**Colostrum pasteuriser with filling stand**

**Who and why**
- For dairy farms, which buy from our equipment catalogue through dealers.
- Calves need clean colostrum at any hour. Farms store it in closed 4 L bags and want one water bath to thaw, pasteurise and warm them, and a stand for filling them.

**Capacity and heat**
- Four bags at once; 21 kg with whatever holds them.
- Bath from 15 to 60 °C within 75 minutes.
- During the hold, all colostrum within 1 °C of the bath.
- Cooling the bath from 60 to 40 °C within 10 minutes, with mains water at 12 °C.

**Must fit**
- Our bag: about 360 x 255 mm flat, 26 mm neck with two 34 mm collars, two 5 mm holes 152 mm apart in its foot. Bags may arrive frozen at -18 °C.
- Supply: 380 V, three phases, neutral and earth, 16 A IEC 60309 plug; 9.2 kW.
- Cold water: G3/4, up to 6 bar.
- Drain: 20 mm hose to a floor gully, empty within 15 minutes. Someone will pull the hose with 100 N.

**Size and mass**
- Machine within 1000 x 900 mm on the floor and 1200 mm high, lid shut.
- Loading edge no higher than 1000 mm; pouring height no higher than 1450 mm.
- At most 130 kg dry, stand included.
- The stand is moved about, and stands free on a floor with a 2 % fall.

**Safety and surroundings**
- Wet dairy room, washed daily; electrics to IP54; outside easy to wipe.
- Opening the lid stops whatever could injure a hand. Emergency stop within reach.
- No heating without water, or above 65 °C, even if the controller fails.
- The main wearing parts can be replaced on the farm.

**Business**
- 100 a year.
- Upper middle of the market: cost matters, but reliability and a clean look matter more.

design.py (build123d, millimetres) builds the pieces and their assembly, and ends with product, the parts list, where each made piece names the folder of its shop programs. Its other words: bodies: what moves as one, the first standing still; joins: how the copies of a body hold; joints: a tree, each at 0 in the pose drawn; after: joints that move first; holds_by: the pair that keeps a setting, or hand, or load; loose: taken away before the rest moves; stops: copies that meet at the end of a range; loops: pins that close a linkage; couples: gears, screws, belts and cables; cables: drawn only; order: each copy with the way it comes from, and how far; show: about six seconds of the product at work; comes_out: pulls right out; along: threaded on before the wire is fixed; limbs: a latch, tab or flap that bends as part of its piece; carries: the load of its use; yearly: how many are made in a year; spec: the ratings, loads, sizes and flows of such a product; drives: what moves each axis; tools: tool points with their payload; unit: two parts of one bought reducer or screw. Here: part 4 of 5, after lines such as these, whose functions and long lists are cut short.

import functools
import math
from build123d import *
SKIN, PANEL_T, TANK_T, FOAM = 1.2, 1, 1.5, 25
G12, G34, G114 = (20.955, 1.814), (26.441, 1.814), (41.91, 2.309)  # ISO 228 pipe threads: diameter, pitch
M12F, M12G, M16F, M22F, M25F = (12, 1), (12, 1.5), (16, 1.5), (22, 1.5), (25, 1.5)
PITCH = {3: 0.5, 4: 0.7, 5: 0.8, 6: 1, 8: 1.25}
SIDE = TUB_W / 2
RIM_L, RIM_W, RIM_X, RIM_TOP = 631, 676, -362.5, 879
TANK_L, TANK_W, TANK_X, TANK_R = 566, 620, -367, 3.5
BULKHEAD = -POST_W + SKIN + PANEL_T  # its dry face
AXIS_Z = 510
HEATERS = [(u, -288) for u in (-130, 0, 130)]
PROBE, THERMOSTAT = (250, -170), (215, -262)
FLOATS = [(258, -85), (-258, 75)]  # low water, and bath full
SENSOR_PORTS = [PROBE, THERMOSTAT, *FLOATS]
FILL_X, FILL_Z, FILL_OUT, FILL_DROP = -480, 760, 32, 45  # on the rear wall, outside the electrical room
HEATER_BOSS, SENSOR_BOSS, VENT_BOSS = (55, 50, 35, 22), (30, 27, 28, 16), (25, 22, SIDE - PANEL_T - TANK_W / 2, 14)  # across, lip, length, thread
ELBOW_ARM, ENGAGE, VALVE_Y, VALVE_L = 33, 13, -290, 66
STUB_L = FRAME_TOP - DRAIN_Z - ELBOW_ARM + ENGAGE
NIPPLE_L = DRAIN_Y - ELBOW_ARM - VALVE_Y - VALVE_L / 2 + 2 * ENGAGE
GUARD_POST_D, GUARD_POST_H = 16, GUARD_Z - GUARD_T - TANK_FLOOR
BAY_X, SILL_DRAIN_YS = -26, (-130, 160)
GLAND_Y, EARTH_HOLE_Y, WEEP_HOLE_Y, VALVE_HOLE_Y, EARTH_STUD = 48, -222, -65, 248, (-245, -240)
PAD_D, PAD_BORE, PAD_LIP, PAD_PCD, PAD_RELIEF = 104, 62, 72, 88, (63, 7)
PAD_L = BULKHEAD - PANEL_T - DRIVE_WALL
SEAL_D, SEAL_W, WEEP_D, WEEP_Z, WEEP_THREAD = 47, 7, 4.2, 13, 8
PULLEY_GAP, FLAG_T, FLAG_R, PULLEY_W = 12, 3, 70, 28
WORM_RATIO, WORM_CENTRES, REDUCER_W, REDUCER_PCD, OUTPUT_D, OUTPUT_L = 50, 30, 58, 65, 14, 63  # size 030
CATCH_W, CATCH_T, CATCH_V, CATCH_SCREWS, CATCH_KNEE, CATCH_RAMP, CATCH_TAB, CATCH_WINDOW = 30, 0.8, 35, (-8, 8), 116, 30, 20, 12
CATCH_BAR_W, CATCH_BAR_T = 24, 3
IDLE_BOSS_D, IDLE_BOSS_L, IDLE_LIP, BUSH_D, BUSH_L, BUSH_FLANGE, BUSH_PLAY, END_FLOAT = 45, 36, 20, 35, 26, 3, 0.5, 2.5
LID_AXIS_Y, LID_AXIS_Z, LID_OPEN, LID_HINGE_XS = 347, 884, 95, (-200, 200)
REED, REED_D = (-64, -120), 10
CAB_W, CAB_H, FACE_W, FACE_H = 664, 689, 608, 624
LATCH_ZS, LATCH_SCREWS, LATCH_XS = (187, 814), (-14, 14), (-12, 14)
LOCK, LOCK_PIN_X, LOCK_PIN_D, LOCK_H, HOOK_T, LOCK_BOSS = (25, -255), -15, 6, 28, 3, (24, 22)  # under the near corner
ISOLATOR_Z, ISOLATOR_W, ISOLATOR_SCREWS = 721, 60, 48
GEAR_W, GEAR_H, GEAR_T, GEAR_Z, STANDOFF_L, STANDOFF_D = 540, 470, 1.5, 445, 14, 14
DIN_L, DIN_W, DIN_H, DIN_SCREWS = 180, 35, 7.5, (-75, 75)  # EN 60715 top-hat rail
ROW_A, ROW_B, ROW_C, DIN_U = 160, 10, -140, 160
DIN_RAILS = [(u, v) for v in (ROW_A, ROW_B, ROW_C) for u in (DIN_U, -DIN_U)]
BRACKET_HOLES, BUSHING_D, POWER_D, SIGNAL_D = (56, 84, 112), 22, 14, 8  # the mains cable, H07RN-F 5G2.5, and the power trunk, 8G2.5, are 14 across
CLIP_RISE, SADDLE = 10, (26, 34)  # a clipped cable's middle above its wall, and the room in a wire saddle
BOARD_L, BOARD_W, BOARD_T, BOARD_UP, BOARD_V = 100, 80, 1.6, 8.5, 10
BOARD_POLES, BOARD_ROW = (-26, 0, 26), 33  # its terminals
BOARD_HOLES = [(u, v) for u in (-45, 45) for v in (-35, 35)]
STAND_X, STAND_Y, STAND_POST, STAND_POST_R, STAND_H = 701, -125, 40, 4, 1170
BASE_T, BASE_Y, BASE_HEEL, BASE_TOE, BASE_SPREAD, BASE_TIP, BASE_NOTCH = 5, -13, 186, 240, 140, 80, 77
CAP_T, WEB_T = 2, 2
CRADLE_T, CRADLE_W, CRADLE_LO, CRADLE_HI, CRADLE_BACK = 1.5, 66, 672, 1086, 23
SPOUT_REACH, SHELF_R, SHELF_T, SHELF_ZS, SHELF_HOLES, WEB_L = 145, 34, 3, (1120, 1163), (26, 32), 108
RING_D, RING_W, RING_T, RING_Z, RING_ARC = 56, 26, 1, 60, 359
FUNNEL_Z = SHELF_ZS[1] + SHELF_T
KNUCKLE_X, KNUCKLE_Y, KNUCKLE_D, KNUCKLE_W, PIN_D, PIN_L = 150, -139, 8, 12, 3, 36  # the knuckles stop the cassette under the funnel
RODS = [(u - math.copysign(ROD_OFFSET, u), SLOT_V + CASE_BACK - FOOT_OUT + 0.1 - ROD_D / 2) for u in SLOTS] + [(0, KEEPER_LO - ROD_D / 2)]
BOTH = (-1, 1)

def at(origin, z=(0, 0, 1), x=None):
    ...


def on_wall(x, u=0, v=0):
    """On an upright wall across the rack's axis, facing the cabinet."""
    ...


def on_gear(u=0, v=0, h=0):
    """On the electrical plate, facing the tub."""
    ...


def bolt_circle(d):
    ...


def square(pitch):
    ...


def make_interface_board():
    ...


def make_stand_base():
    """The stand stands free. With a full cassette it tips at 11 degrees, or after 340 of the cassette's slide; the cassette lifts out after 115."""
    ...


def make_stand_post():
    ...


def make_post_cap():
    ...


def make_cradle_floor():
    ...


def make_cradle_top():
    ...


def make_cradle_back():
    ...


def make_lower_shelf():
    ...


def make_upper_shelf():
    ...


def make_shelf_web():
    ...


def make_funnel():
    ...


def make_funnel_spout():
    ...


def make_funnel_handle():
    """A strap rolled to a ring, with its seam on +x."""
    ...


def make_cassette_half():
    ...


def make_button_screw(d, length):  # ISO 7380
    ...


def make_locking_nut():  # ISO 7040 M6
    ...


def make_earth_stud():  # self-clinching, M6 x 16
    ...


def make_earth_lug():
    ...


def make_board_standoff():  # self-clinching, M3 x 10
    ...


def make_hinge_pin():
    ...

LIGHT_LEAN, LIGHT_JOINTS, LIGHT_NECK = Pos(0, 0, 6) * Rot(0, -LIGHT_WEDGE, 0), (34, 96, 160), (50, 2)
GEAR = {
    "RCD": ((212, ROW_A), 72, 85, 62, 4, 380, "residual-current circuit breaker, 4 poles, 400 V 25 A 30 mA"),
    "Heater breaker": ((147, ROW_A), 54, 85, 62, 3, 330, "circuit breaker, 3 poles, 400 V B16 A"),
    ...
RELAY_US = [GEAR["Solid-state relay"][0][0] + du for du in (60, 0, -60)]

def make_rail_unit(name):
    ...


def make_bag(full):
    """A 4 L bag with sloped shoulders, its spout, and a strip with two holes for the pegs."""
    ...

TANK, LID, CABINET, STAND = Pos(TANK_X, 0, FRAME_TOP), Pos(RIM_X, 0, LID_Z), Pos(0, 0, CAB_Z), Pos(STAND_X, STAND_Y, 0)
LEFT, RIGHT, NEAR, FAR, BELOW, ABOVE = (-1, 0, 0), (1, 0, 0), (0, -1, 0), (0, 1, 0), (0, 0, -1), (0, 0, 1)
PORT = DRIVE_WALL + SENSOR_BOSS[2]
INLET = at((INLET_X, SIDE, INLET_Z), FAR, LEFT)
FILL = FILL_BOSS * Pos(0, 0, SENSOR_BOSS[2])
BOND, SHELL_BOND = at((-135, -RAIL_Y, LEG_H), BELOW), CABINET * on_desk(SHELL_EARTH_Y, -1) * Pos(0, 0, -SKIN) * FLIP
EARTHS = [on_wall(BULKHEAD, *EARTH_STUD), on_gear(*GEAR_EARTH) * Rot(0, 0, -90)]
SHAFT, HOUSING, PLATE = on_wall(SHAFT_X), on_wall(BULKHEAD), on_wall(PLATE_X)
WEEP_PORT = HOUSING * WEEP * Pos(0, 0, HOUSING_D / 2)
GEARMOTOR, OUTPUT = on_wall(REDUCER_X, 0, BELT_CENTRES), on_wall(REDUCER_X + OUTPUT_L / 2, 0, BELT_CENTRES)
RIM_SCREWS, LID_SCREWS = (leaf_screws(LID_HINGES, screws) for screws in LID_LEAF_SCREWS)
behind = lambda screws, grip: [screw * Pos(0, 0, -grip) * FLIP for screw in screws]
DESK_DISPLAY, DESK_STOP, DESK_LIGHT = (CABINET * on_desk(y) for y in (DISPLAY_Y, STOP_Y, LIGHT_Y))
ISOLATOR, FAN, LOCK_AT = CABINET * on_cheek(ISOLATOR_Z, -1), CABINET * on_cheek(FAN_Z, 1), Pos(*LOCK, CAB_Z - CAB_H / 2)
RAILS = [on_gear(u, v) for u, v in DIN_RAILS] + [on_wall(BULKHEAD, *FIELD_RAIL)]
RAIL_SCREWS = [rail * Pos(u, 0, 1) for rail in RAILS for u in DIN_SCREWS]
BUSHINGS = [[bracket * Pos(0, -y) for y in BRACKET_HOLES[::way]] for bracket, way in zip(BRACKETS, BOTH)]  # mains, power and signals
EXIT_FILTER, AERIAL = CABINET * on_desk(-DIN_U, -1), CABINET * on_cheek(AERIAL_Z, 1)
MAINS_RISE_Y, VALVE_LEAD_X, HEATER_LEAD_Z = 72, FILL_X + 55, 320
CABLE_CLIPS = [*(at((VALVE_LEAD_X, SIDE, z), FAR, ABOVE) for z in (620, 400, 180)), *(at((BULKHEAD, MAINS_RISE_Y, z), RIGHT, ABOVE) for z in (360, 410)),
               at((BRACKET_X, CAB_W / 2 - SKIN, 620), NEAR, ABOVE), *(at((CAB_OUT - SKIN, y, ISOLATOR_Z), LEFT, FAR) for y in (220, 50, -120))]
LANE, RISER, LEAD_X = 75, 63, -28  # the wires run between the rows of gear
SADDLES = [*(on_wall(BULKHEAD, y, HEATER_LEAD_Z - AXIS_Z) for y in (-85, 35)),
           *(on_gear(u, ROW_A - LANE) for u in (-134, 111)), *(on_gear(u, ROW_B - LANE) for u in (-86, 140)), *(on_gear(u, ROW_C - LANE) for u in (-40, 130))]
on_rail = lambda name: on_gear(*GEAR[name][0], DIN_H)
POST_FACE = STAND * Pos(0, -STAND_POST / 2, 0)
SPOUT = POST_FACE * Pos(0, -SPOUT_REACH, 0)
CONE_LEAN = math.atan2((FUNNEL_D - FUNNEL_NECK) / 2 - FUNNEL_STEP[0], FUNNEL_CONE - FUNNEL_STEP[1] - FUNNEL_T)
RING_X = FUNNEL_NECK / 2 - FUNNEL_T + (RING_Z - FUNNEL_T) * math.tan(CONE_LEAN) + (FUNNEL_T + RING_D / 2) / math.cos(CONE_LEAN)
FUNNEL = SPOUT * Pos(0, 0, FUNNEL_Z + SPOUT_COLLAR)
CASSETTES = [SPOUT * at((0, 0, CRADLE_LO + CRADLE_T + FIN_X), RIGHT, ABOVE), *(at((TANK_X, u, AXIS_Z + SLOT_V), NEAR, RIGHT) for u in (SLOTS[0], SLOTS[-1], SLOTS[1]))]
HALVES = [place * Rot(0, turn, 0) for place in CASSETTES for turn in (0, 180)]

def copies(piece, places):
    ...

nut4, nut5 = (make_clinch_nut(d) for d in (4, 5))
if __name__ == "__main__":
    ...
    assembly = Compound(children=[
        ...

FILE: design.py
        *copies(nut4, behind(RAIL_SCREWS[:-2], 1 + GEAR_T) + behind(RAIL_SCREWS[-2:], 1 + PANEL_T)),  # Rail nut
        on_rail("RCD") * make_rail_unit("RCD"),  # RCD-1
        on_rail("Heater breaker") * make_rail_unit("Heater breaker"),  # Heater breaker-1
        on_rail("Control breaker") * make_rail_unit("Control breaker"),  # Control breaker-1
        on_rail("Heater contactor") * make_rail_unit("Heater contactor"),  # Heater contactor-1
        on_rail("Motor breaker") * make_rail_unit("Motor breaker"),  # Motor breaker-1
        on_rail("Motor contactor") * make_rail_unit("Motor contactor"),  # Motor contactor-1
        *copies(make_rail_unit("Solid-state relay"), [on_gear(u, ROW_C, DIN_H) for u in RELAY_US]),  # Solid-state relay
        on_rail("Power supply") * make_rail_unit("Power supply"),  # Power supply-1
        on_rail("Modem") * make_rail_unit("Modem"),  # Modem-1
        on_rail("Safety relay") * make_rail_unit("Safety relay"),  # Safety relay-1
        on_rail("PLC") * make_rail_unit("PLC"),  # PLC-1

        *copies(make_rail_unit("Terminal strip"), [on_rail("Terminal strip"), RAILS[-1] * Pos(0, 0, DIN_H)]),  # Terminal strip
        on_gear(0, BOARD_V, BOARD_UP) * make_interface_board(),  # Interface board-1
        *copies(make_board_standoff(), [on_gear(u, v + BOARD_V, -GEAR_T) for u, v in BOARD_HOLES]),  # Board standoff
        *copies(make_button_screw(3, 6), [on_gear(u, v + BOARD_V, BOARD_UP + BOARD_T) for u, v in BOARD_HOLES]),  # Board screw
        *copies(make_earth_stud(), [earth * Pos(0, 0, -t) for earth, t in zip(EARTHS, (PANEL_T, GEAR_T))]),  # Earth stud
        *copies(make_earth_lug(), EARTHS),  # Earth lug
        *copies(make_locking_nut(), [earth * Pos(0, 0, 1) for earth in EARTHS]),  # Earth nut
        # Filling stand
        STAND * Pos(0, BASE_Y, 0) * make_stand_base(),  # Stand base-1
        STAND * Pos(0, 0, BASE_T) * make_stand_post(),  # Stand post-1
        STAND * Pos(0, 0, STAND_H - CAP_T) * make_post_cap(),  # Post cap-1
        POST_FACE * Pos(0, 0, CRADLE_LO) * make_cradle_back(),  # Cradle back-1
        POST_FACE * Pos(0, 0, CRADLE_LO) * make_cradle_floor(),  # Cradle floor-1
        POST_FACE * Pos(0, 0, CRADLE_HI) * Rot(0, 180, 0) * make_cradle_top(),  # Cradle top-1
        SPOUT * Pos(0, 0, SHELF_ZS[0]) * make_lower_shelf(),  # Lower shelf-1
        SPOUT * Pos(0, 0, SHELF_ZS[1]) * make_upper_shelf(),  # Upper shelf-1
        POST_FACE * at((-STAND_POST / 2 - WEB_T, 12 - WEB_L, CRADLE_HI), RIGHT, FAR) * make_shelf_web(),  # Shelf web-1
        FUNNEL * make_funnel(),  # Funnel-1
        SPOUT * Pos(0, 0, FUNNEL_Z) * make_funnel_spout(),  # Funnel spout-1
        FUNNEL * at((-RING_X, 0, RING_Z), FAR, (math.cos(CONE_LEAN), 0, math.sin(CONE_LEAN))) * make_funnel_handle(),  # Funnel handle-1
        # Cassettes: one in the stand, three in the rack
        *copies(make_cassette_half(), HALVES),  # Cassette half
        *copies(make_hinge_pin(), [half * at((KNUCKLE_X - PIN_L / 2, KNUCKLE_Y, 0), RIGHT) for half in HALVES]),  # Hinge pin
        CASSETTES[0] * make_bag(False),  # Empty bag-1
        *copies(make_bag(True), CASSETTES[1:]),  # Full bag
    ])


# ---------------------------------------------------------------- The product

def many(name, *numbers):
    """Names of copies: many("Leg", 4) is all four, many("Leg", 2, 3) the second to the third."""
    return [f"{name}-{k}" for k in range(numbers[0] if len(numbers) > 1 else 1, numbers[-1] + 1)]


def one(*names):
    return [f"{name}-1" for name in names]


def thread(male, size, a, b, axis=(0, 0)):
    d, pitch = size if isinstance(size, tuple) else (size, PITCH[size])
    return {"male": male, "d": d, "pitch": pitch, "from": [*axis, a] if isinstance(a, (int, float)) else list(a), "to": [*axis, b] if isinstance(b, (int, float)) else list(b)}


def spot(place, *local):
    return (place * Pos(*local)).position


def made(name, finish="stainless steel", material="stainless steel 304", **more):
    return {name: {"folder": name.lower().replace(" ", "_"), "material": material, "finish": finish, **more}}


def bought(name, what, finish="stainless steel", material="stainless steel 304", **more):
    return {name: {"bought": what, "finish": finish, "material": material, **more}}


def plastic(name, what, colour, grams, **more):
    return bought(name, what, f"{colour} plastic", "PC", grams=grams, **more)


def lock_nut(name, what, size, height):
    return bought(name, what, threads=[thread(False, size, 0, height)])


def boss_thread(sizes, size):
    return [thread(False, size, sizes[2], sizes[2] - sizes[3])]


MIRROR = "polished stainless steel"
GEARMOTOR_NAME = "worm reducer 50:1, size 030, with three-phase motor 380 V 90 W 0.35 A 1400 rpm and spring-applied brake 1 N m"
LID_HINGE_NAME, CAB_HINGE_NAME = "stainless butt hinge 60 mm", "stainless cranked hinge 60 mm"
STAY_NAME, VALVE_NAME, LOCK_NAME = "stainless gas spring 8/18, 120 N, stroke 200, 485 between its eyes", "stainless ball valve G3/4 with long stem and 90 degree stops", "quarter-turn lock with key, detent and stops"
DISPLAY_NAME, STOP_NAME = "touch display 4.3 inch, 24 V 5 W, RS-485", "emergency stop button 22 mm, two break contacts 24 V 6 A, with flip guard"
LIGHT_NAME, ISOLATOR_NAME = "LED stack light 70 mm, 24 V 4 W, with buzzer and wedge foot", "main switch, 4 poles and earth terminal, 400 V 25 A"
GASKET_NAME = "self-adhesive hollow profile of EPDM sponge, 10 x 6, 15 N/m at a third of its height"
SENSOR_NOSE = [thread(True, G12, 0, -13)]
STEM = [thread(True, M22F, 0, -14)]

pieces = {}
for entry in (
    *(made(name) for name in (
        "Leg", "Frame rail", "Cross tube", "Tank front", "Tank rear", "Drive wall", "Idle wall", "Idle boss", "Overflow pipe", "Heater guard", "Sill", "Corner angle",
        "Bulkhead", "Inner spacer", "Outer spacer", "Pulley spacer", "Flag", "Shaft washer", "Output washer", "Drive plate", "Guide", "Tie rod", "Keeper", "Keeper spindle", "Catch bar", "Lid plate", "Lid liner", "Lid handle", "Stay lug", "Lock hook", "Cable bracket",
        "Pipe stay", "Drain brace", "Door stay", "Stay boss", "Lid pin", "Sill pin", "Door pin", "Stand base", "Stand post", "Post cap", "Cradle back", "Cradle floor", "Cradle top", "Lower shelf", "Upper shelf", "Shelf web")),
    *(made(name, MIRROR) for name in ("Rim", "Front post", "Rear post", "Header", "Front panel", "Rear panel", "End panel", "Lid", "Cabinet", "Funnel", "Funnel spout", "Funnel handle")),
    *(made(name, "grey foam", "foam") for name in ("Front foam", "Rear foam", "End foam", "Corner foam", "Drive foam", "Floor foam", "Drain foam")),
    made("Housing pad", threads=[thread(False, 6, PAD_L, PAD_L - 16, spot) for spot in bolt_circle(PAD_PCD)]),
    made("Heater boss", threads=boss_thread(HEATER_BOSS, G114)),
    made("Sensor boss", threads=boss_thread(SENSOR_BOSS, G12)),
    made("Vent boss", threads=boss_thread(VENT_BOSS, M16F)),
    made("Guard post", threads=[thread(True, 6, GUARD_POST_H + 10, GUARD_POST_H + 1.6)]),
    made("Rim plate"), made("Hinge plate"), made("Lock boss"), made("Bearing housing"), made("Drive shaft"), made("Output shaft"), made("Rack plate"), made("Rack hub"), made("Idle stub"), made("Plate standoff"),
    made("Drain stub", threads=[thread(True, G34, STUB_L, STUB_L - 16)]),
    made("Drain nipple", threads=[thread(True, G34, 0, 16), thread(True, G34, NIPPLE_L, NIPPLE_L - 16)]),
    made("Hose tail", threads=[thread(True, G34, -ENGAGE - 1, -4)]),
    made("Idle bush", "white plastic", "acetal (POM)"),
    made("Catch", material="stainless spring steel 301", flexible=True),
    made("Electrical plate", "zinc steel", "galvanised steel DX51D"),
    made("Interface board", "green", "FR4"),
    made("Cassette half", "#5468f0 plastic", "PP"),  # a food-grade copolymer, for -18 to 60 C
    # Clinch fasteners, hardened for stainless sheet
    *(bought(name, what, material="stainless steel 420") for name, what in (
        ("Panel nut", "CLINCH M5"), ("Sill nut", "CLINCH M5"), ("Inlet nut", "CLINCH M5"), ("Hinge nut", "CLINCH M5"), ("Bracket nut", "CLINCH M5"), ("Rail nut", "CLINCH M4"), ("Board standoff", "STANDOFF M3x10"), ("Earth stud", "STUD M6x16"))),
    # Fasteners in A2 stainless. The screws of rack, drive, hinges and lock are set with thread-locking adhesive.
    *(bought(name, what) for name, what in (
        ("Guard nut", "ISO7040 M6"), ("Earth nut", "ISO7040 M6"), ("Washer", "ISO7089 M6"), ("Clip", "DIN6799 6"),
        ("Panel screw", "ISO7380 M5x6"), ("Bracket screw", "ISO7380 M5x6"), ("Inlet screw", "ISO7380 M5x8"), ("Lid screw", "ISO7380 M5x10"), ("Hinge screw", "ISO7380 M5x10"), ("Collar screw", "ISO7380 M5x20"),
        ("Latch screw", "ISO7380 M4x10"), ("Lock screw", "ISO7380 M4x8"), ("Catch screw", "ISO7380 M3x4"), ("Isolator screw", "ISO7380 M4x12"), ("Rail screw", "ISO7380 M4x6"), ("Board screw", "ISO7380 M3x6"),
        ("Housing screw", "ISO4762 M6x20"), ("Shaft screw", "ISO4762 M8x20"), ("Plate screw", "ISO4762 M5x12"), ("Standoff screw", "ISO4762 M5x10"), ("Output screw", "ISO4762 M5x16"),
        ("Reducer bolt", "ISO4017 M6x16"), ("Hub bolt", "ISO4762 M8x10"), ("Lock bolt", "ISO4017 M6x40"), ("Hinge pin", "grooved pin ISO 8745 3 x 36"),
        ("Pulley key", "parallel key DIN 6885 A 8 x 7 x 25"), ("Hub key", "parallel key DIN 6885 A 6 x 6 x 25"), ("Output key", "parallel key DIN 6885 A 5 x 5 x 20"),
        ("Bond stud", "weld-on earthing stud M6 with nut"))),
    bought("Tube plug", "ribbed plug for square tube 30 x 30", "black plastic", "LDPE"),
    bought("Earth lug", "ring terminal M6, 6 mm2", "tin", "copper"),
    lock_nut("Aerial nut", "lock nut M12 x 1.5", M12G, 5), lock_nut("Mains gland nut", "lock nut M25 x 1.5", M25F, 5), lock_nut("Small gland nut", "lock nut M12 x 1.5", M12G, 5),
    lock_nut("Lock nut", "lock nut M16 x 1.5", M16F, 4), lock_nut("Desk nut", "lock nut M22 x 1.5", M22F, 6), lock_nut("Sensor nut", "lock nut M12 x 1", M12F, 4),
    # Drive
    *(bought(name, "BEARING 6205", "steel", "stainless steel 420") for name in ("Bearing inner ring", "Bearing outer ring")),  # sealed on both sides
    bought("Weep nipple", "hose nipple M5, for 3 mm bore", "brass", "brass CW617N", threads=[thread(True, 5, 0, -6)]),
    bought("Sill plug", "sintered bronze filter plug M5", "bronze", "phosphor bronze", threads=[thread(True, 5, 0, -4)]),
    bought("O-ring", "ORING 58x2.5", "black rubber", "rubber EPDM"),
    bought("Lip seal", "radial shaft seal DIN 3760 25 x 47 x 7, EPDM", "black rubber", "rubber EPDM", grams=12),
    bought("Rack pulley", "toothed pulley HTD 8M, 44 teeth, bore 25 with keyway", "aluminium", "aluminium 6061-T6"),
    bought("Motor pulley", "toothed pulley HTD 8M, 22 teeth, bore 14 with keyway", "aluminium", "aluminium 6061-T6"),
    bought("Belt", "toothed belt HTD 640-8M-20", "black rubber", "rubber CR", grams=70),
    bought("Reducer case", GEARMOTOR_NAME, "#2a5aa0 paint", "aluminium A380", grams=750,
           threads=[thread(False, 6, REDUCER_W / 2, REDUCER_W / 2 - 11, spot) for spot in bolt_circle(REDUCER_PCD)]),
    bought("Worm", GEARMOTOR_NAME, "steel", "case-hardening steel 16MnCr5", grams=130),
    bought("Worm wheel", GEARMOTOR_NAME, "bronze", "phosphor bronze", grams=320),
    bought("Motor stator", GEARMOTOR_NAME, "#2a5aa0 paint", "aluminium A380", grams=3000),
    bought("Motor rotor", GEARMOTOR_NAME, "steel", "steel C45", grams=1000),
    bought("Rack sensor", "inductive sensor M12, 24 V 10 mA, range 4 mm", "nickel", "brass C360", grams=30, threads=[thread(True, M12F, PULLEY_GAP - 2, -30)]),
    bought("Coupling pin", "shoulder screw ISO 7379 8 x 10, M6", threads=[thread(True, 6, 0, -11)]),
    bought("Coupling ring", "rubber washer 8 x 14 x 4, EPDM", "black rubber", "rubber EPDM"),
    # Bath: pipe threads without a sealing washer are made up with PTFE tape
    bought("Heater", "screw-in immersion heater G1 1/4, 220 V 3000 W, with sealing washer", grams=850, threads=[thread(True, G114, 0, -18)]),
    bought("Temperature probe", "Pt100 temperature sensor G1/2, with sealing washer", grams=110, threads=SENSOR_NOSE),
    bought("Thermostat", "manual-reset safety thermostat cut-out 65 C, G1/2, with sealing washer", grams=160, threads=SENSOR_NOSE),
    bought("Float switch", "float switch G1/2, 24 V 0.5 A, with sealing washer", grams=70, threads=SENSOR_NOSE),
    bought("Fill valve", "solenoid valve 24 V 8 W, IP65, with strainer and 12 L/min regulator, G3/4 inlet, G1/2 swivel outlet", "brass", "brass CW617N", grams=280,
           threads=[*SENSOR_NOSE, thread(False, G34, (0, -FILL_DROP, FILL_OUT), (0, ENGAGE + 2 - FILL_DROP, FILL_OUT))]),
    plastic("Vent", "breather plug M16 x 1.5", "#b3202a", 4, threads=[thread(True, M16F, 0, -14)]),
    bought("Elbow", "stainless elbow G3/4, two sockets", threads=[thread(False, G34, ELBOW_ARM, ELBOW_ARM - ENGAGE - 2), thread(False, G34, (0, -ELBOW_ARM, 0), (0, ENGAGE + 2 - ELBOW_ARM, 0))]),
    bought("Valve body", VALVE_NAME, threads=[thread(False, G34, way * VALVE_L / 2, way * (VALVE_L / 2 - ENGAGE - 2)) for way in BOTH]),
    bought("Valve ball", VALVE_NAME, "blackened steel"),
    plastic("Lid switch", "snap-in reed switch 10 mm, two contacts, 24 V 0.5 A", "white", 6),
    plastic("Lid magnet", "snap-in magnet 10 mm", "white", 4),
    # Hinges, gaskets and catches
    *(bought(name, GASKET_NAME, "black rubber", "foam", grams=45) for name in ("Lid seal", "Cabinet gasket")),
    bought("Rim leaf", LID_HINGE_NAME), bought("Lid leaf", LID_HINGE_NAME), bought("Post leaf", CAB_HINGE_NAME), bought("Cabinet leaf", CAB_HINGE_NAME),
    bought("Gas spring rod", STAY_NAME), bought("Gas spring cylinder", STAY_NAME),
    *(bought(name, what, "black plastic", "acetal (POM)", threads=[thread(False, 4, (x, y, z), (x, y + 11, z)) for z in LATCH_SCREWS])
      for name, what, x, y in (("Ball catch", "double ball catch 20 N, with lead-in", LATCH_XS[0], SKIN - SIDE), ("Striker", "striker for a double ball catch", LATCH_XS[1], SKIN - CAB_W / 2))),
    bought("Lock body", LOCK_NAME, threads=[thread(True, M16F, 0, LOCK_H - 0.1)]), bought("Lock spindle", LOCK_NAME, threads=[thread(False, 4, LOCK_H + HOOK_T - 0.3, LOCK_H - 8)]),
    # Electrics
    plastic("Display", DISPLAY_NAME, "#25282a", 230), bought("Screen", DISPLAY_NAME, "#5c6a6c plastic", "glass", grams=20),
    plastic("Stop collar", STOP_NAME, "#f0c010", 45, threads=STEM), plastic("Stop button", STOP_NAME, "#c81e1e", 12), bought("Stop guard", STOP_NAME, "clear", "PC", grams=20),
    plastic("Light base", LIGHT_NAME, "black", 90, threads=[*STEM, thread(False, LIGHT_NECK, *(spot(LIGHT_LEAN, 0, 0, LIGHT_JOINTS[0] - z) for z in (0, 10)))]),
    *(plastic(name, LIGHT_NAME, colour, 70, threads=[thread(True, LIGHT_NECK, LIGHT_JOINTS[k], LIGHT_JOINTS[k] - 8), *(thread(False, LIGHT_NECK, z, z - 10) for z in LIGHT_JOINTS[k + 1:k + 2])])
      for k, (name, colour) in enumerate((("Green lamp", "#123f1e"), ("Red lamp", "#8c1010"), ("Buzzer", "black")))),
    plastic("Isolator plate", "handle for a main switch, 60 mm", "#f5b915", 30, threads=[thread(False, 4, 0, 8.5, spot) for spot in square(ISOLATOR_SCREWS)]),
    plastic("Isolator knob", "handle for a main switch, 60 mm", "#e02014", 20), plastic("Isolator switch", ISOLATOR_NAME, "dark grey", 130),
    plastic("Filter fan", "filter fan 24 V 2 W, IP54, 92 mm cut-out", "light grey", 160), plastic("Exit filter", "exit filter grille with mat, IP54, 92 mm cut-out", "light grey", 60),
    plastic("Aerial", "cellular puck aerial with M12 stud and coaxial lead, IP67", "black", 45, threads=[thread(True, M12G, 0, -12)]),
    plastic("Mains inlet", "mains inlet plug IEC 60309, 400 V 16 A, five pins", "#c0281e", 190),
    plastic("Mains gland", "cable gland M25 x 1.5", "grey", 18, threads=[thread(True, M25F, 0, -8)]),
    plastic("Small gland", "cable gland M12 x 1.5", "grey", 4, threads=[thread(True, M12G, 0, -8)]),
    *(bought(name, f"snap-in strain-relief bushing 22 mm, for cable of {d}", "black plastic", "PA6", grams=4) for name, d in (("Cable clamp", POWER_D), ("Signal clamp", SIGNAL_D))),
    bought("Cable clip", "self-adhesive cable tie mount 25 x 25, with tie", "black plastic", "PA6"), bought("Wire saddle", "self-adhesive wire saddle 26 x 34", "white plastic", "PA6"),
    bought("DIN rail", "top-hat rail EN 60715 35 x 7.5, 180 long", "zinc steel", "galvanised steel DX51D"),
    *(plastic(name, what, "dark grey" if "elay" in name or "contactor" in name else "light grey", grams) for name, (*_, grams, what) in GEAR.items()),
    bought("Empty bag", "colostrum bag 4 L with spout, empty", "clear", "LDPE", grams=40, prop=True),
    bought("Full bag", "colostrum bag 4 L with cap, filled", "#efe0a8 plastic", "LDPE", grams=4200, prop=True),
):
    pieces.update(entry)


def joined(how, first, *others):
    return [[first, other, how] for other in others]


def paired(how, firsts, seconds):
    return [[a, b, how] for a, b in zip(firsts, seconds)]


GEAR_RAILS = {name: DIN_RAILS.index((math.copysign(DIN_U, u), v)) + 1 for name, ((u, v), *_) in GEAR.items()}
GEAR_COPIES = [(copy, f"DIN rail-{rail}") for name, rail in GEAR_RAILS.items() for copy in many(name, len(RELAY_US) if name == "Solid-state relay" else 1)]
TANK_HALVES, TANK_ENDS = one("Tank front", "Tank rear"), one("Drive wall", "Idle wall")
RACK_TIES = [*many("Tie rod", len(RODS)), "Catch bar-1"]

joins = [
    # TIG welds
    *(join for rail in many("Frame rail", 2) for join in joined("weld", rail, *many("Cross tube", 4))),
    *joined("weld", "Frame rail-1", "Leg-1", "Leg-4", "Front post-1", "Bond stud-1"), *joined("weld", "Frame rail-2", "Leg-2", "Leg-3", "Rear post-1"),
    *joined("weld", "Tank front-1", "Tank rear-1", *TANK_ENDS, "Vent boss-1", "Drain stub-1", "Guard post-1", "Guard post-3", "Cross tube-2", "Cross tube-4", "Rim-1"),
    *joined("weld", "Tank rear-1", *TANK_ENDS, "Overflow pipe-1", "Pipe stay-1", "Sensor boss-5", "Guard post-2", "Guard post-4", "Cross tube-2", "Cross tube-4", "Rim-1"),
    *joined("weld", "Drive wall-1", "Housing pad-1", *many("Heater boss", 3), *many("Sensor boss", len(SENSOR_PORTS)), "Cross tube-1", "Rim-1"),
    *joined("weld", "Idle wall-1", "Idle boss-1", "Stay boss-1", *many("Corner angle", 2), "Rim-1"),
    *joined("weld", "Front post-1", "Leg-1", "Header-1", "Sill-1"), *joined("weld", "Rear post-1", *many("Hinge plate", 2), "Leg-2", "Header-1", "Sill-1"),
    *joined("weld", "Sill-1", "Cross tube-1", *many("Frame rail", 2), "Sill pin-1", "Lock boss-1"), *joined("weld", "Rim-1", "Header-1", *many("Rim plate", 2)),
    *joined("weld", "Drain brace-1", "Drain stub-1", *many("Cross tube", 2, 3)), *paired("weld", one("Pipe stay", "Stay lug"), one("Overflow pipe", "Lid pin")),
    *joined("weld", "Rack plate-1", *many("Guide", 4), *RACK_TIES), *joined("weld", "Rack plate-2", *many("Guide", 5, 8), *RACK_TIES), ["Keeper-1", "Keeper spindle-1", "weld"],
    *joined("weld", "Lid-1", *many("Lid plate", 2), *one("Lid liner", "Lid handle", "Stay lug")), *joined("weld", "Cabinet-1", *many("Plate standoff", 4), *many("Hinge plate", 3, 4), "Door pin-1", "Bond stud-2"),
    *joined("weld", "Stand post-1", *one("Stand base", "Post cap", "Cradle back", "Lower shelf", "Upper shelf", "Shelf web")),
    *joined("weld", "Cradle back-1", "Cradle floor-1", "Cradle top-1"), *joined("weld", "Shelf web-1", *one("Lower shelf", "Upper shelf", "Cradle top")),
    *joined("weld", "Funnel-1", "Funnel spout-1", "Funnel handle-1"),
    # Self-adhesive slabs, gaskets and cable clips
    *joined("glue", "Rear panel-1", *many("Cable clip", 3)), *joined("glue", "Bulkhead-1", *many("Cable clip", 4, 5), *many("Wire saddle", 2)),
    *joined("glue", "Cabinet-1", *many("Cable clip", 6, 9)), *joined("glue", "Electrical plate-1", *many("Wire saddle", 3, len(SADDLES))),
    *joined("glue", "Tank front-1", "Front foam-1", "Drain foam-1", *many("Floor foam", 2)), *paired("glue", one("Tank rear", "Idle wall", "Drive wall", "Rim"), one("Rear foam", "End foam", "Drive foam", "Lid seal")),
    *joined("glue", "Idle wall-1", *many("Corner foam", 2)), *joined("glue", "Cabinet gasket-1", *one("Front post", "Rear post", "Header", "Sill")),
    # Thread-locking adhesive, in the ends of the shafts
    *joined("glue", "Output shaft-1", *many("Output screw", 2)), *joined("glue", "Drive shaft-1", *many("Shaft screw", 2)),
    # Clinch fasteners, bush, seals, bearings, pins and plugs
    *joined("press", "Corner angle-1", *many("Panel nut", 6)), *joined("press", "Corner angle-2", *many("Panel nut", 7, 12)),
    *joined("press", "Front panel-1", *many("Panel nut", 13, 15)), *joined("press", "Rear panel-1", *many("Panel nut", 16, 18), *many("Inlet nut", 4)),
    *joined("press", "Sill-1", *many("Sill nut", 2)),
    *joined("press", "Lid plate-1", *many("Hinge nut", 2)), *joined("press", "Lid plate-2", *many("Hinge nut", 3, 4)), *joined("press", "Bulkhead-1", *many("Rail nut", 13, 14), "Earth stud-1"),
    *joined("press", "Cable bracket-1", *many("Bracket nut", 2)), *joined("press", "Cable bracket-2", *many("Bracket nut", 3, 4)),
    *joined("press", "Electrical plate-1", *many("Rail nut", 12), *many("Board standoff", 4), "Earth stud-2"),
    *joined("press", "Idle boss-1", "Idle bush-1"), *joined("press", "Bearing housing-1", *many("Lip seal", 2)), *joined("press", "Drive shaft-1", *many("Bearing inner ring", 2)),
    *paired("press", many("Cassette half", 8), many("Hinge pin", 8)), *paired("press", many("Frame rail", 2), many("Tube plug", 2)),
    # Clips
    *joined("snap", "Cabinet-1", "Display-1", "Filter fan-1", "Exit filter-1"), *([rail, copy, "snap"] for copy, rail in GEAR_COPIES), ["DIN rail-7", "Terminal strip-2", "snap"],
    *joined("snap", "Cable bracket-1", *many("Cable clamp", 2), "Signal clamp-1"), *joined("snap", "Cable bracket-2", *many("Cable clamp", 3, 4), "Signal clamp-2"),
    *paired("snap", one("Rim", "Lid liner"), one("Lid switch", "Lid magnet")),
    *paired("snap", ["Cassette half-3", "Cassette half-5", "Cassette half-7"], ["Cassette half-4", "Cassette half-6", "Cassette half-8"]),
]


def put(names, way=ABOVE, travel=60):
    return {"put": [names] if isinstance(names, str) else names, "from": list(way), "travel": travel}


def each(names, way=ABOVE, travel=60):
    return [put(name, way, travel) for name in names]


def built(name, *steps):
    return {"group": name, "steps": list(steps)}


def first(*names):
    return {"put": list(names)}


def along(place, way=1):
    return Plane(place).z_dir * way


def cassette_steps(k, bag):
    """The bag goes on the pegs of one half; the other half snaps shut on it, and two pins go in."""
    front, back, place = f"Cassette half-{2 * k + 1}", f"Cassette half-{2 * k + 2}", Plane(CASSETTES[k])
    return built(f"cassette {k + 1}", first(front), put(bag, -place.z_dir), put(back, -place.z_dir),
                 put(f"Hinge pin-{2 * k + 1}", place.x_dir, 110), put(f"Hinge pin-{2 * k + 2}", -place.x_dir, 110))


def bracket_steps(k, inward):
    return built(f"bracket {k}", first(f"Cable bracket-{k}"), put(many("Bracket nut", 2 * k - 1, 2 * k), inward, 130), put([*many("Cable clamp", 2 * k - 1, 2 * k), f"Signal clamp-{k}"], ABOVE, 15))


def lid_plate_steps(k):
    inward = along(LID_SCREWS[0], -1)
    return built(f"lid plate {k}", first(f"Lid plate-{k}"), put(many("Hinge nut", 2 * k - 1, 2 * k), inward, 40)), put(f"@lid plate {k}", inward, 40)


DESK = along(DESK_STOP)
order = [
    first("Frame rail-1"), put(many("Cross tube", 4), FAR), put("Frame rail-2", FAR), put(many("Leg", 4), BELOW), put("Bond stud-1", BELOW),
    built("tank", first("Tank front-1"), put("Tank rear-1", FAR), put("Vent boss-1", NEAR), put("Sensor boss-5", FAR), put("Drain stub-1", BELOW), put("Overflow pipe-1", BELOW, 500), put("Pipe stay-1"), put(many("Guard post", 4), ABOVE, 700),
          built("idle end", first("Idle wall-1"), put("Idle boss-1", RIGHT), put("Stay boss-1", LEFT)), put("@idle end", LEFT),
          built("drive end", first("Drive wall-1"), put(["Housing pad-1", *many("Heater boss", 3), *many("Sensor boss", len(SENSOR_PORTS))], RIGHT)), put("@drive end", RIGHT)),
    put("@tank", ABOVE, 120), put("Drain brace-1", BELOW),
    *(step for k in (1, 2) for step in (built(f"angle {k}", first(f"Corner angle-{k}"), put(many("Panel nut", 6 * k - 5, 6 * k), RIGHT, 35)), put(f"@angle {k}", LEFT))),
    built("sill", first("Sill-1"), put(many("Sill nut", 2), BELOW), put("Lock boss-1"), put("Sill pin-1", BELOW)), put("@sill", RIGHT, 80), put("Front post-1", NEAR, 80),
    built("hinge post", first("Rear post-1"), put(many("Hinge plate", 2), NEAR)), put("@hinge post", FAR, 80), put("Header-1"),
    built("rim", first("Rim-1"), put(many("Rim plate", 2), BELOW)), put("@rim"),
    put(["Drain foam-1", *many("Floor foam", 2)], BELOW, 190), put("Front foam-1", NEAR), put("Rear foam-1", FAR), put("End foam-1", LEFT), put("Drive foam-1", RIGHT, 120),
    put("Corner foam-1", NEAR, 80), put("Corner foam-2", FAR, 80), put(many("Tube plug", 2), LEFT),
    put("Elbow-1", BELOW, 30), put("Drain nipple-1", NEAR, 130), put(one("Valve body", "Valve ball"), NEAR, 80), put("Hose tail-1", NEAR),
    built("front skin", first("Front panel-1"), {"put": many("Panel nut", 13, 15), "path": [[-10, 0, 0], [0, 30, 0]]}), put("@front skin", NEAR, 80), put("Vent-1", NEAR),
    built("rear skin", first("Rear panel-1"), {"put": many("Panel nut", 16, 18), "path": [[-10, 0, 0], [0, -30, 0]]}, put(many("Inlet nut", 4), NEAR)), put("@rear skin", FAR, 80),
    put("End panel-1", LEFT), put(many("Panel screw", 12), LEFT), put("Mains inlet-1", FAR), put(many("Inlet screw", 4), FAR, 100),
    put(["Fill valve-1", *many("Cable clip", 3)], FAR, 100),
    built("bulkhead", first("Bulkhead-1"), bracket_steps(1, RIGHT), put("@bracket 1", RIGHT), put(many("Bracket screw", 2), LEFT), put([*many("Rail nut", 13, 14), "Earth stud-1"], LEFT), put(["DIN rail-7", "Earth lug-1"], RIGHT),
          put([*many("Rail screw", 13, 14), "Earth nut-1"], RIGHT), put(["Terminal strip-2", *many("Cable clip", 4, 5), *many("Wire saddle", 2)], RIGHT)),
    put("@bulkhead", RIGHT, 80), put(many("Panel screw", 13, 18), RIGHT, 80),
    {"put": ["Mains gland-1", *many("Small gland", 3)], "path": [[0, 0, 30], [60, 0, 0]]}, put(["Mains gland nut-1", *many("Small gland nut", 3), *many("Sill plug", 2)], BELOW),
    put(many("Heater", 3), RIGHT, 540), put("Heater guard-1", ABOVE, 700), put(many("Washer", 4), ABOVE, 700), put(many("Guard nut", 4), ABOVE, 700),
    put([*one("Temperature probe", "Thermostat"), *many("Float switch", 2)], RIGHT, 200),
    {"put": ["Idle bush-1"], "path": [[40, 0, 0], [0, 0, 420]]},
    built("rack", *(built(f"rack end {k}", first(f"Rack plate-{k}"), put(many("Guide", 4 * k - 3, 4 * k), way)) for k, way in ((1, LEFT), (2, RIGHT))),
          built("keeper", first("Keeper spindle-1"), put("Keeper-1", RIGHT, 140)),
          first("@rack end 1"), put(RACK_TIES, LEFT), put("@keeper", LEFT), put("@rack end 2", LEFT), put("Catch-1", NEAR), put(many("Catch screw", 2), NEAR),
          put(many("Coupling ring", 4), RIGHT), put("Rack hub-1", RIGHT), put("Idle stub-1", LEFT),
          *({"put": names, "path": [[way * 60, 0, 0], [0, 0, -200]]} for names, way in ((many("Coupling ring", 5, 8), -1), (many("Coupling pin", 4), -1), (many("Hub bolt", 4), 1)))),
    {"put": ["@rack"], "path": [[BUSH_L + 2, 0, 0], [0, 0, 560]]},
    built("cartridge", first("Drive shaft-1"), put(["Bearing inner ring-1", "Bearing outer ring-1"], RIGHT, 130), put(one("Inner spacer", "Outer spacer"), RIGHT, 130),
          put(["Bearing inner ring-2", "Bearing outer ring-2"], RIGHT, 130), put("Bearing housing-1", LEFT, 220), *each(many("Lip seal", 2), LEFT, 110), put("O-ring-1", LEFT, 110), put("Hub key-1"),
          put("Weep nipple-1", BELOW)),
    put("@cartridge", RIGHT, 180), put(many("Housing screw", 4), RIGHT, 150),
    *({"put": [name], "path": [[-60, 0, 0], [0, 25, 0], [0, 0, 420]]} for name in ("Shaft washer-2", "Shaft screw-2")),
    built("gearmotor", first(*one("Reducer case", "Worm", "Worm wheel", "Motor stator", "Motor rotor")),
          built("output", first("Output shaft-1"), put(many("Output key", 2))), put("@output", RIGHT, 90), put("Output washer-2", LEFT), put("Output screw-2", LEFT),
          put("Drive plate-1", RIGHT, 160), put(many("Washer", 5, 8), RIGHT), put(many("Reducer bolt", 4), RIGHT),
          put("Rack sensor-1", LEFT), put("Sensor nut-1", LEFT), put("Sensor nut-2", RIGHT)),
    put("@gearmotor", RIGHT, 160), put(many("Plate screw", 4), RIGHT, 150),
    put("Pulley spacer-1", RIGHT), put("Pulley key-1", ABOVE, 30), put("Flag-1", RIGHT), put(one("Rack pulley", "Motor pulley"), RIGHT),
    {"put": ["Belt-1"], "in_place": "wound"},  # an endless belt, which goes on together with the small pulley, and is tensioned with a spanner on the reducer's bolts
    put(one("Shaft washer", "Output washer"), RIGHT), put(one("Shaft screw", "Output screw"), RIGHT),
    put(one("Lid seal", "Lid switch")),
    built("lid", first("Lid-1"), *lid_plate_steps(1), *lid_plate_steps(2), put("Lid liner-1", BELOW), put("Lid handle-1"),
          built("lug", first("Stay lug-1"), put("Lid pin-1", LEFT)), put("@lug", LEFT), put("Lid magnet-1", BELOW)),
    put("@lid"), *(put([f"Rim leaf-{k}", f"Lid leaf-{k}"], FAR) for k in (1, 2)), put(many("Hinge screw", 4), FAR), put(many("Lid screw", 4), along(LID_SCREWS[0])),
    put(one("Gas spring rod", "Gas spring cylinder"), LEFT), put("Clip-1", BELOW, 20), put("Clip-2", ABOVE, 20),
    *({"put": [f"Ball catch-{k}"], "path": [[0, 0, up], [0, 36, 0], [40, 0, 0]]} for k, up in ((1, 20), (2, -20))),
    put(many("Latch screw", 4), NEAR), put("Cabinet gasket-1", RIGHT, 120),
    built("cabinet", first("Cabinet-1"), *({"put": [f"Hinge plate-{k}"], "path": [[0, -30, up], [-60, 0, 0]]} for k, up in ((3, 30), (4, -30))), put("Door pin-1", BELOW),
          {"put": ["Bond stud-2"], "path": [list(along(SHELL_BOND, 25)), [-130, 0, 0]]},
          put(many("Plate standoff", 4), LEFT, 190),
          built("gear", first("Electrical plate-1"), put([*many("Rail nut", 12), *many("Board standoff", 4), "Earth stud-2"], RIGHT),
                put([*many("DIN rail", 6), "Interface board-1", "Earth lug-2", *many("Wire saddle", 3, len(SADDLES))], LEFT), put([*many("Rail screw", 12), *many("Board screw", 4), "Earth nut-2"], LEFT),
                put([copy for copy, _ in GEAR_COPIES], LEFT)),
          put("@gear", LEFT, 190), put(many("Standoff screw", 4), LEFT, 190),
          bracket_steps(2, NEAR), {"put": ["@bracket 2"], "path": [[0, -30, 0], [-60, 0, 0]]}, put(many("Bracket screw", 3, 4), FAR),
          {"put": ["Cable clip-6"], "path": [[0, -30, 0], [-60, 0, 0]]}, put(many("Cable clip", 7, 9), LEFT, 190),
          put(one("Display", "Screen"), DESK), put(one("Stop collar", "Stop button", "Stop guard"), DESK), put(one("Light base", "Green lamp", "Red lamp", "Buzzer"), DESK),
          {"put": many("Desk nut", 2), "path": [list(DESK * -50), [-150, 0, 0]]}, put(one("Filter fan", "Aerial"), along(FAN)), put("Exit filter-1", along(EXIT_FILTER)),
          {"put": ["Aerial nut-1"], "path": [list(along(AERIAL, -30)), [-160, 0, 0]]},
          put(one("Isolator plate", "Isolator knob"), along(ISOLATOR)), {"put": ["Isolator switch-1"], "path": [list(along(ISOLATOR, -25)), [-160, 0, 0]]},
          {"put": many("Isolator screw", 4), "path": [list(along(ISOLATOR, -75)), [-160, 0, 0]]},
          *({"put": [f"Striker-{k}"], "path": [[0, 30, up], [-60, 0, 0]]} for k, up in ((1, 20), (2, -20))), put(many("Latch screw", 5, 8), NEAR),
          put(one("Lock body", "Lock spindle"), BELOW), *each(one("Lock nut", "Lock hook", "Lock screw"))),
    put("@cabinet", RIGHT, 200), *(put([f"Post leaf-{k}", f"Cabinet leaf-{k}"], FAR) for k in (1, 2)), put([*many("Hinge screw", 5, 8), *many("Collar screw", 4)], FAR),
    put("Door stay-1", BELOW), put(many("Clip", 3, 4), RIGHT, 20), put("Lock bolt-1", BELOW),
    built("stand", first("Stand base-1"), put("Stand post-1"), put("Post cap-1"), put("Cradle back-1", NEAR), put(one("Cradle floor", "Cradle top"), NEAR),
          put(one("Lower shelf", "Upper shelf"), NEAR), put("Shelf web-1", LEFT)), put("@stand", RIGHT),
    cassette_steps(0, "Empty bag-1"), put("@cassette 1", NEAR, 330),
    built("funnel", first("Funnel spout-1"), put("Funnel-1"), put("Funnel handle-1", LEFT)), put("@funnel", ABOVE, 130),
]
# The cassettes go into the rack while its keeper is folded back
LOADING = [step for k in (1, 2, 3) for step in (cassette_steps(k, f"Full bag-{k}"), put(f"@cassette {k + 1}", ABOVE, 560))]
order[order.index(put(one("Lid seal", "Lid switch"))):0] = LOADING


def cable(d, colour, *legs):
    """A cable along corners, bent at four diameters where there is room. Each leg is (body, corner, corner, ...)."""
    corners = [(body, Vector(p)) for body, *points in legs for p in points]
    runs = [b - a for (_, a), (_, b) in zip(corners, corners[1:])]
    through = [(*corners[0], runs[0])]
    for k, (body, p) in enumerate(corners[1:-1]):
        a, b = runs[k], runs[k + 1]
        back = min(4 * d, a.length * (0.9 if k == 0 else 0.48), b.length * (0.9 if k == len(runs) - 2 else 0.48))
        through += [(body, p - a.normalized() * back, a), (body, p + b.normalized() * back, b)]
    through.append((*corners[-1], runs[-1]))
    return {"d": d, "finish": f"{colour} rubber", "through": [[body, list(p), list(way.normalized())] for body, p, way in through]}


def pole_place(width, poles, pole):
    return (pole - (poles + 1) / 2) * width / poles


def field_end(pole, side):
    """A terminal in the upper (1) or lower face of the strip on the bulkhead."""
    _, width, height, _, poles, *_ = GEAR["Terminal strip"]
    return spot(RAILS[-1], pole_place(width, poles, pole), side * height / 2, LEAD_X - BULKHEAD)


def field_lead(d, colour, pole, side, *corners):
    """From a part in the bay: along its corners, then level and upright to its terminal."""
    end, last = field_end(pole, side), Vector(corners[-1])
    turn = Vector(end.X, end.Y, last.Z)
    return cable(d, colour, ("tub", *corners, turn if (turn - last).length > 6 * d else end + Vector(0, 0, 6 * d * side), end))


def unit_end(name, pole, side, h):
    """A terminal in the upper (1) or lower face of a unit on the plate: (u, v, h) there, and the v of the wire lane that it faces."""
    if name == "Board":
        return (BOARD_POLES[pole - 1], BOARD_V + side * BOARD_ROW, BOARD_UP + BOARD_T + 3), BOARD_V + side * LANE
    (u, v), width, height, _, poles, *_ = GEAR["Solid-state relay" if name in RELAYS else name]
    return (RELAYS.get(name, u) + pole_place(width, poles, pole), v + side * height / 2, h), v + side * LANE


def in_lanes(k, start, lane, end):
    """The corners of the kth wire from a place on the plate, through the lanes between the rows, to a terminal."""
    h, shift = 13 + 4.5 * (k % 5), 5 * (k // 5 % 3 - 1)
    (u, v, z), last = unit_end(*end, h)
    riser = math.copysign(RISER + shift, u)
    turns = [(riser, lane + shift), (riser, last + shift)] if last != lane else []
    return [on_gear(*p).position for p in ((start[0], lane + shift, start[2] or h), *((*turn, h) for turn in turns), (u, last + shift, z), (u, v, z))]


def wire(k, d, colour, start, end):
    place, lane = unit_end(*start, 13 + 4.5 * (k % 5))
    return cable(d, colour, ("cabinet", on_gear(*place).position, *in_lanes(k, place, lane, end)))


def desk_lead(k, d, colour, u, end, *corners):
    """From a part on the cabinet's skin, down into the upper lane at u."""
    above = on_gear(u, 0, 13 + 4.5 * (k % 5)).position
    return cable(d, colour, ("cabinet", *corners, (above.X, above.Y, corners[-1].Z), *in_lanes(k, (u, 0, 0), ROW_A + LANE, end)))


def hanging(k):
    """Down through the kth bushing in the bay, round a hanging loop, and up through the cabinet's. The open cabinet draws it 110 wider, 40 clear of the post's lip."""
    bay, swung = (row[k].position for row in BUSHINGS)
    level = lambda p, z: Vector(p.X, p.Y, z)
    return (level(bay, LOOP_ZS[k][0]), level(bay, LOOP_ZS[k][1])), (level(swung, LOOP_ZS[k][1]), level(swung, LOOP_ZS[k][2]))


def trunk(k, d, colour, pole, end_pole):
    """Between the two terminal strips."""
    (bay, swung), start = hanging(k), field_end(pole, -1)
    end = on_gear(*unit_end("Terminal strip", end_pole, 1, 31)[0]).position
    over = [(end.X, end.Y, swung[-1].Z)] if d == POWER_D else [(80, end.Y, swung[-1].Z), (80, end.Y, end.Z + 52), end + Vector(0, 0, 26)]
    return cable(d, colour, ("tub", start, start - Vector(0, 0, 28), *bay), ("cabinet", *swung, *over, end))


LOOP_ZS = [(480, 210, 480), (435, 235, 475), (435, 255, 450)]  # mains, power and signals: above the bay's bracket, at the lowest, above the cabinet's
RELAYS = {f"Relay {k}": u for k, u in enumerate(RELAY_US, 1)}

WIRES = [
    (6, "black", ("RCD", 4, -1), ("Heater breaker", 1, -1)), (5, "black", ("RCD", 3, -1), ("Control breaker", 1, -1)), (5, "black", ("RCD", 1, -1), ("Motor breaker", 1, 1)),
    (6, "black", ("Heater breaker", 2, 1), ("Heater contactor", 2, 1)), (5, "black", ("Motor breaker", 2, -1), ("Motor contactor", 2, -1)),
    (4, "brown", ("Heater contactor", 1, -1), ("Relay 1", 2, 1)), (4, "black", ("Heater contactor", 2, -1), ("Relay 2", 2, 1)), (4, "grey", ("Heater contactor", 3, -1), ("Relay 3", 2, 1)),
    (4, "brown", ("Relay 1", 2, -1), ("Terminal strip", 24, -1)), (4, "black", ("Relay 2", 2, -1), ("Terminal strip", 23, -1)), (4, "grey", ("Relay 3", 2, -1), ("Terminal strip", 22, -1)),
    (4, "blue", ("RCD", 2, -1), ("Terminal strip", 21, 1)), (5, "black", ("Motor contactor", 2, 1), ("Terminal strip", 18, 1)), (5, "black", ("Control breaker", 2, 1), ("Power supply", 4, 1)),
    (4, "dark blue", ("Power supply", 1, -1), ("PLC", 2, 1)), (4, "dark blue", ("Power supply", 2, 1), ("Safety relay", 1, 1)), (4, "dark blue", ("Power supply", 4, -1), ("Board", 2, -1)), (4, "dark blue", ("Board", 2, 1), ("Safety relay", 2, -1)),
    (4, "dark blue", ("Modem", 1, -1), ("PLC", 12, 1)), (5, "dark blue", ("PLC", 10, 1), ("Board", 3, 1)), (5, "dark blue", ("PLC", 3, -1), ("Terminal strip", 12, 1)),
    *((4, "dark blue", ("PLC", 9 + k, -1), (f"Relay {k}", 1, 1)) for k in (1, 2, 3)),
    (4, "dark blue", ("Safety relay", 1, -1), ("Motor contactor", 4, 1)), (4, "dark blue", ("Safety relay", 2, -1), ("Terminal strip", 6, 1)),
    (4, "dark blue", ("Safety relay", 1, -1), ("PLC", 8, 1)), (4, "dark blue", ("Heater contactor", 4, 1), ("Safety relay", 2, -1)),
    (5, "dark blue", ("Board", 1, -1), ("Terminal strip", 8, 1)), (4, "dark blue", ("Board", 3, -1), ("Heater contactor", 4, -1)), (4, "dark blue", ("PLC", 8, -1), ("Motor contactor", 4, -1)),
]
MOTOR_BOX = spot(GEARMOTOR, 120, WORM_CENTRES - 88, 0)
CORD, LUG_ENDS = spot(INLET, 0, -43, 23), [spot(earth, 0, -20, 4) for earth in EARTHS]
MAINS_BAY, MAINS_SWUNG = hanging(0)
CLIPPED = [spot(clip, 0, 0, CLIP_RISE) for clip in CABLE_CLIPS]
(VALVE_RUN, MAINS_RISE, MAINS_COLLAR, MAINS_FACE), COIL = (CLIPPED[k] for k in (0, 3, 5, 6)), spot(FILL, -17, 29, FILL_OUT)
SHELL_POLE = on_gear(*unit_end("Terminal strip", 14, -1, 31)[0]).position

# Supply: 380 V, three phases, neutral and earth, 14.3 A in 5 x 2.5 mm2, from the inlet through the main switch and the 30 mA residual-current device.
#   Heaters, 3 x 220 V 13.6 A: B16 breaker, contactor, one solid-state relay each, power trunk, a lead to each heater.
#   Motor, 380 V 0.35 A (1.4 A at the start): motor breaker, contactor, power trunk, motor lead. Its brake is fed through a rectifier in its terminal box, and grips when the contactor drops.
#   The power trunk is a flexible 8G2.5: three heater phases and their neutral, three motor phases, and earth.
#   24 V 2.5 A, from the rail power supply behind the C2 breaker: PLC, display, modem, safety relay, interface board, fan; 1.6 A in all.
# PLC inputs: temperature probe, rack sensor and upper float switch (signal trunk), and the safety relay's status. Its ten outputs: three solid-state relays,
#   the motor contactor, the safety relay's reset, and through the interface board the heater contactor, the fill valve, two lamps and the buzzer.
# The stop button and the lid switch open the safety relay, which takes the 24 V from both contactors and the fill valve; the PLC then ends its programme.
#   Nothing starts again until Start on the display resets the relay, which it refuses while a contactor's mirror contact shows it stuck.
# The lower float switch and the 65 C cut-out lie in series with the heater contactor's coil, whatever the PLC says. The PLC drops that contactor
#   when it isn't heating, and 1 K above the set point, so a shorted solid-state relay can't heat on. The locked cabinet is the guard of belt and terminals.
# The upper float switch ends only the first filling. To cool, the PLC holds the fill valve open and the overflow runs: 12 L/min at 12 C take the bath from 60 to 40 C in 7 minutes.
# Earth: inlet, main switch, terminal strips, and a stud each on electrical plate, cabinet, bulkhead and frame.
cables = [
    cable(POWER_D, "#e0661c",
          ("tub", CORD, (CORD.X, CORD.Y, 122), (-40, 190, 122), (BAY_X, GLAND_Y, 88), (BAY_X, GLAND_Y, 225), (MAINS_RISE.X, MAINS_RISE.Y, 305), (MAINS_RISE.X, MAINS_RISE.Y, MAINS_BAY[0].Z), *MAINS_BAY),
          ("cabinet", *MAINS_SWUNG, MAINS_COLLAR - Vector(0, 0, 62), (MAINS_COLLAR.X, MAINS_COLLAR.Y, ISOLATOR_Z), (MAINS_FACE.X, 288, ISOLATOR_Z), (MAINS_FACE.X, -168, ISOLATOR_Z),
           spot(ISOLATOR, 0, 0, -120), spot(ISOLATOR, 0, 0, -60))),
    desk_lead(0, 6, "black", 130, ("RCD", 4, 1), spot(ISOLATOR, 0, 28, -45), spot(ISOLATOR, 0, 58, -45)),
    desk_lead(4, 4, "#9bb81e", 40, ("Terminal strip", 17, 1), spot(ISOLATOR, 0, 28, -25), spot(ISOLATOR, 0, 46, -25)),
    *(field_lead(7, "#b5482a", 11 + 2 * k, -1, (LEAD_X, u, AXIS_Z + v + 28), (LEAD_X, u, HEATER_LEAD_Z + 8 - 8 * k)) for k, (u, v) in enumerate(HEATERS)),
    field_lead(6, "black", 13, 1, MOTOR_BOX, MOTOR_BOX - Vector(0, 0, 34)),
    field_lead(4, "grey", 8, -1, spot(PLATE, 0, -FLAG_R, -38), spot(PLATE, 0, -FLAG_R, -53)),
    field_lead(4, "grey", 17, -1, *(spot(on_wall(PORT, *THERMOSTAT), 0, v, 41) for v in (22, 52))),
    *(field_lead(4, "grey", pole, -1, *(spot(on_wall(PORT, *port), 0, v, z) for v, z in ((0, end), (0, end + 18), (40, end + 18)))) for port, pole, end in ((PROBE, 19, 36), (FLOATS[0], 21, 26))),
    field_lead(4, "grey", 15, 1, *(spot(on_wall(PORT, *FLOATS[1]), 0, v, z) for v, z in ((0, 26), (0, 44), (40, 44)))),
    field_lead(5, "black", 23, -1, COIL, (VALVE_RUN.X, COIL.Y, COIL.Z), (VALVE_RUN.X, COIL.Y, 730), (VALVE_RUN.X, VALVE_RUN.Y, 670), (VALVE_RUN.X, VALVE_RUN.Y, 134), (-85, 262, 134),
               (BAY_X, VALVE_HOLE_Y, 110), (BAY_X, VALVE_HOLE_Y, 205), (BAY_X, 284, 260), (BAY_X, 284, 445), (LEAD_X, 262, 468)),
    field_lead(4, "grey", 17, 1, (*REED, RIM_TOP - 22), (*REED, 834), (-38, REED[1], 834), (-38, 284, 834), (-38, 284, 640)),
    trunk(1, POWER_D, "black", 6, 1), trunk(2, SIGNAL_D, "grey", 3, 4),
    *(wire(k, *entry) for k, entry in enumerate(WIRES)),
    desk_lead(1, 5, "grey", -120, ("PLC", 6, 1), spot(DESK_DISPLAY, 0, 30, -32), spot(DESK_DISPLAY, 0, 30, -72)),
    desk_lead(2, 4, "yellow", -20, ("Safety relay", 2, 1), spot(DESK_STOP, 0, 0, -42), spot(DESK_STOP, 0, 0, -70)),
    desk_lead(3, 5, "grey", -140, ("Board", 1, 1), spot(DESK_LIGHT, 0, 0, -42), spot(DESK_LIGHT, 0, 0, -70)),
    desk_lead(0, 3, "black", -230, ("Modem", 2, 1), spot(AERIAL, 0, 0, -12), spot(AERIAL, 0, 0, -40)),
    cable(4, "dark blue", ("cabinet", spot(FAN, 40, 40, -32), spot(FAN, 40, 40, -48), *in_lanes(4, (-256, 0, 90), ROW_A - LANE, ("Power supply", 3, -1)))),
    cable(4, "#9bb81e", ("cabinet", LUG_ENDS[1], *in_lanes(0, (-60, 0, 4), ROW_C - LANE, ("Terminal strip", 16, -1)))),
    field_lead(4, "#9bb81e", 9, -1, spot(EARTHS[0], 0, -15, 8), spot(EARTHS[0], 0, -15, 42), spot(EARTHS[0], 0, 85, 42)),
    cable(5, "grey", ("tub", LUG_ENDS[0], LUG_ENDS[0] - Vector(0, 0, 22), (BAY_X, EARTH_HOLE_Y, 200), (BAY_X, EARTH_HOLE_Y, 118), (-70, -285, 104), spot(BOND, 0, 0, 26), spot(BOND, 0, 0, 10))),
    cable(4, "#9bb81e", ("cabinet", spot(SHELL_BOND, 0, 0, 10), spot(SHELL_BOND, 0, 0, 30), SHELL_POLE - Vector(0, 0, 24), SHELL_POLE)),
    cable(5, "white", ("tub", spot(WEEP_PORT, 0, 0, 11), spot(WEEP_PORT, 0, 0, 55), (BULKHEAD + WEEP_Z, WEEP_HOLE_Y, 375), (BULKHEAD + WEEP_Z, WEEP_HOLE_Y, 285), (BAY_X, WEEP_HOLE_Y, 235), (BAY_X, WEEP_HOLE_Y, 138))),
]

RACK_AT, LID_AT, LATCH_FLEX, CATCH_FLEX = [TANK_X, 0, AXIS_Z], [RIM_X, LID_AXIS_Y, LID_AXIS_Z], 8, 8
CATCH_ROOT, UNLOCKED = CATCH_V + CATCH_BAR_W / 2, {"lid": LID_OPEN, "catch": CATCH_FLEX}
product = {
    "name": "Colostrum pasteuriser with filling stand",
    "yearly": 100,
    "pieces": pieces,
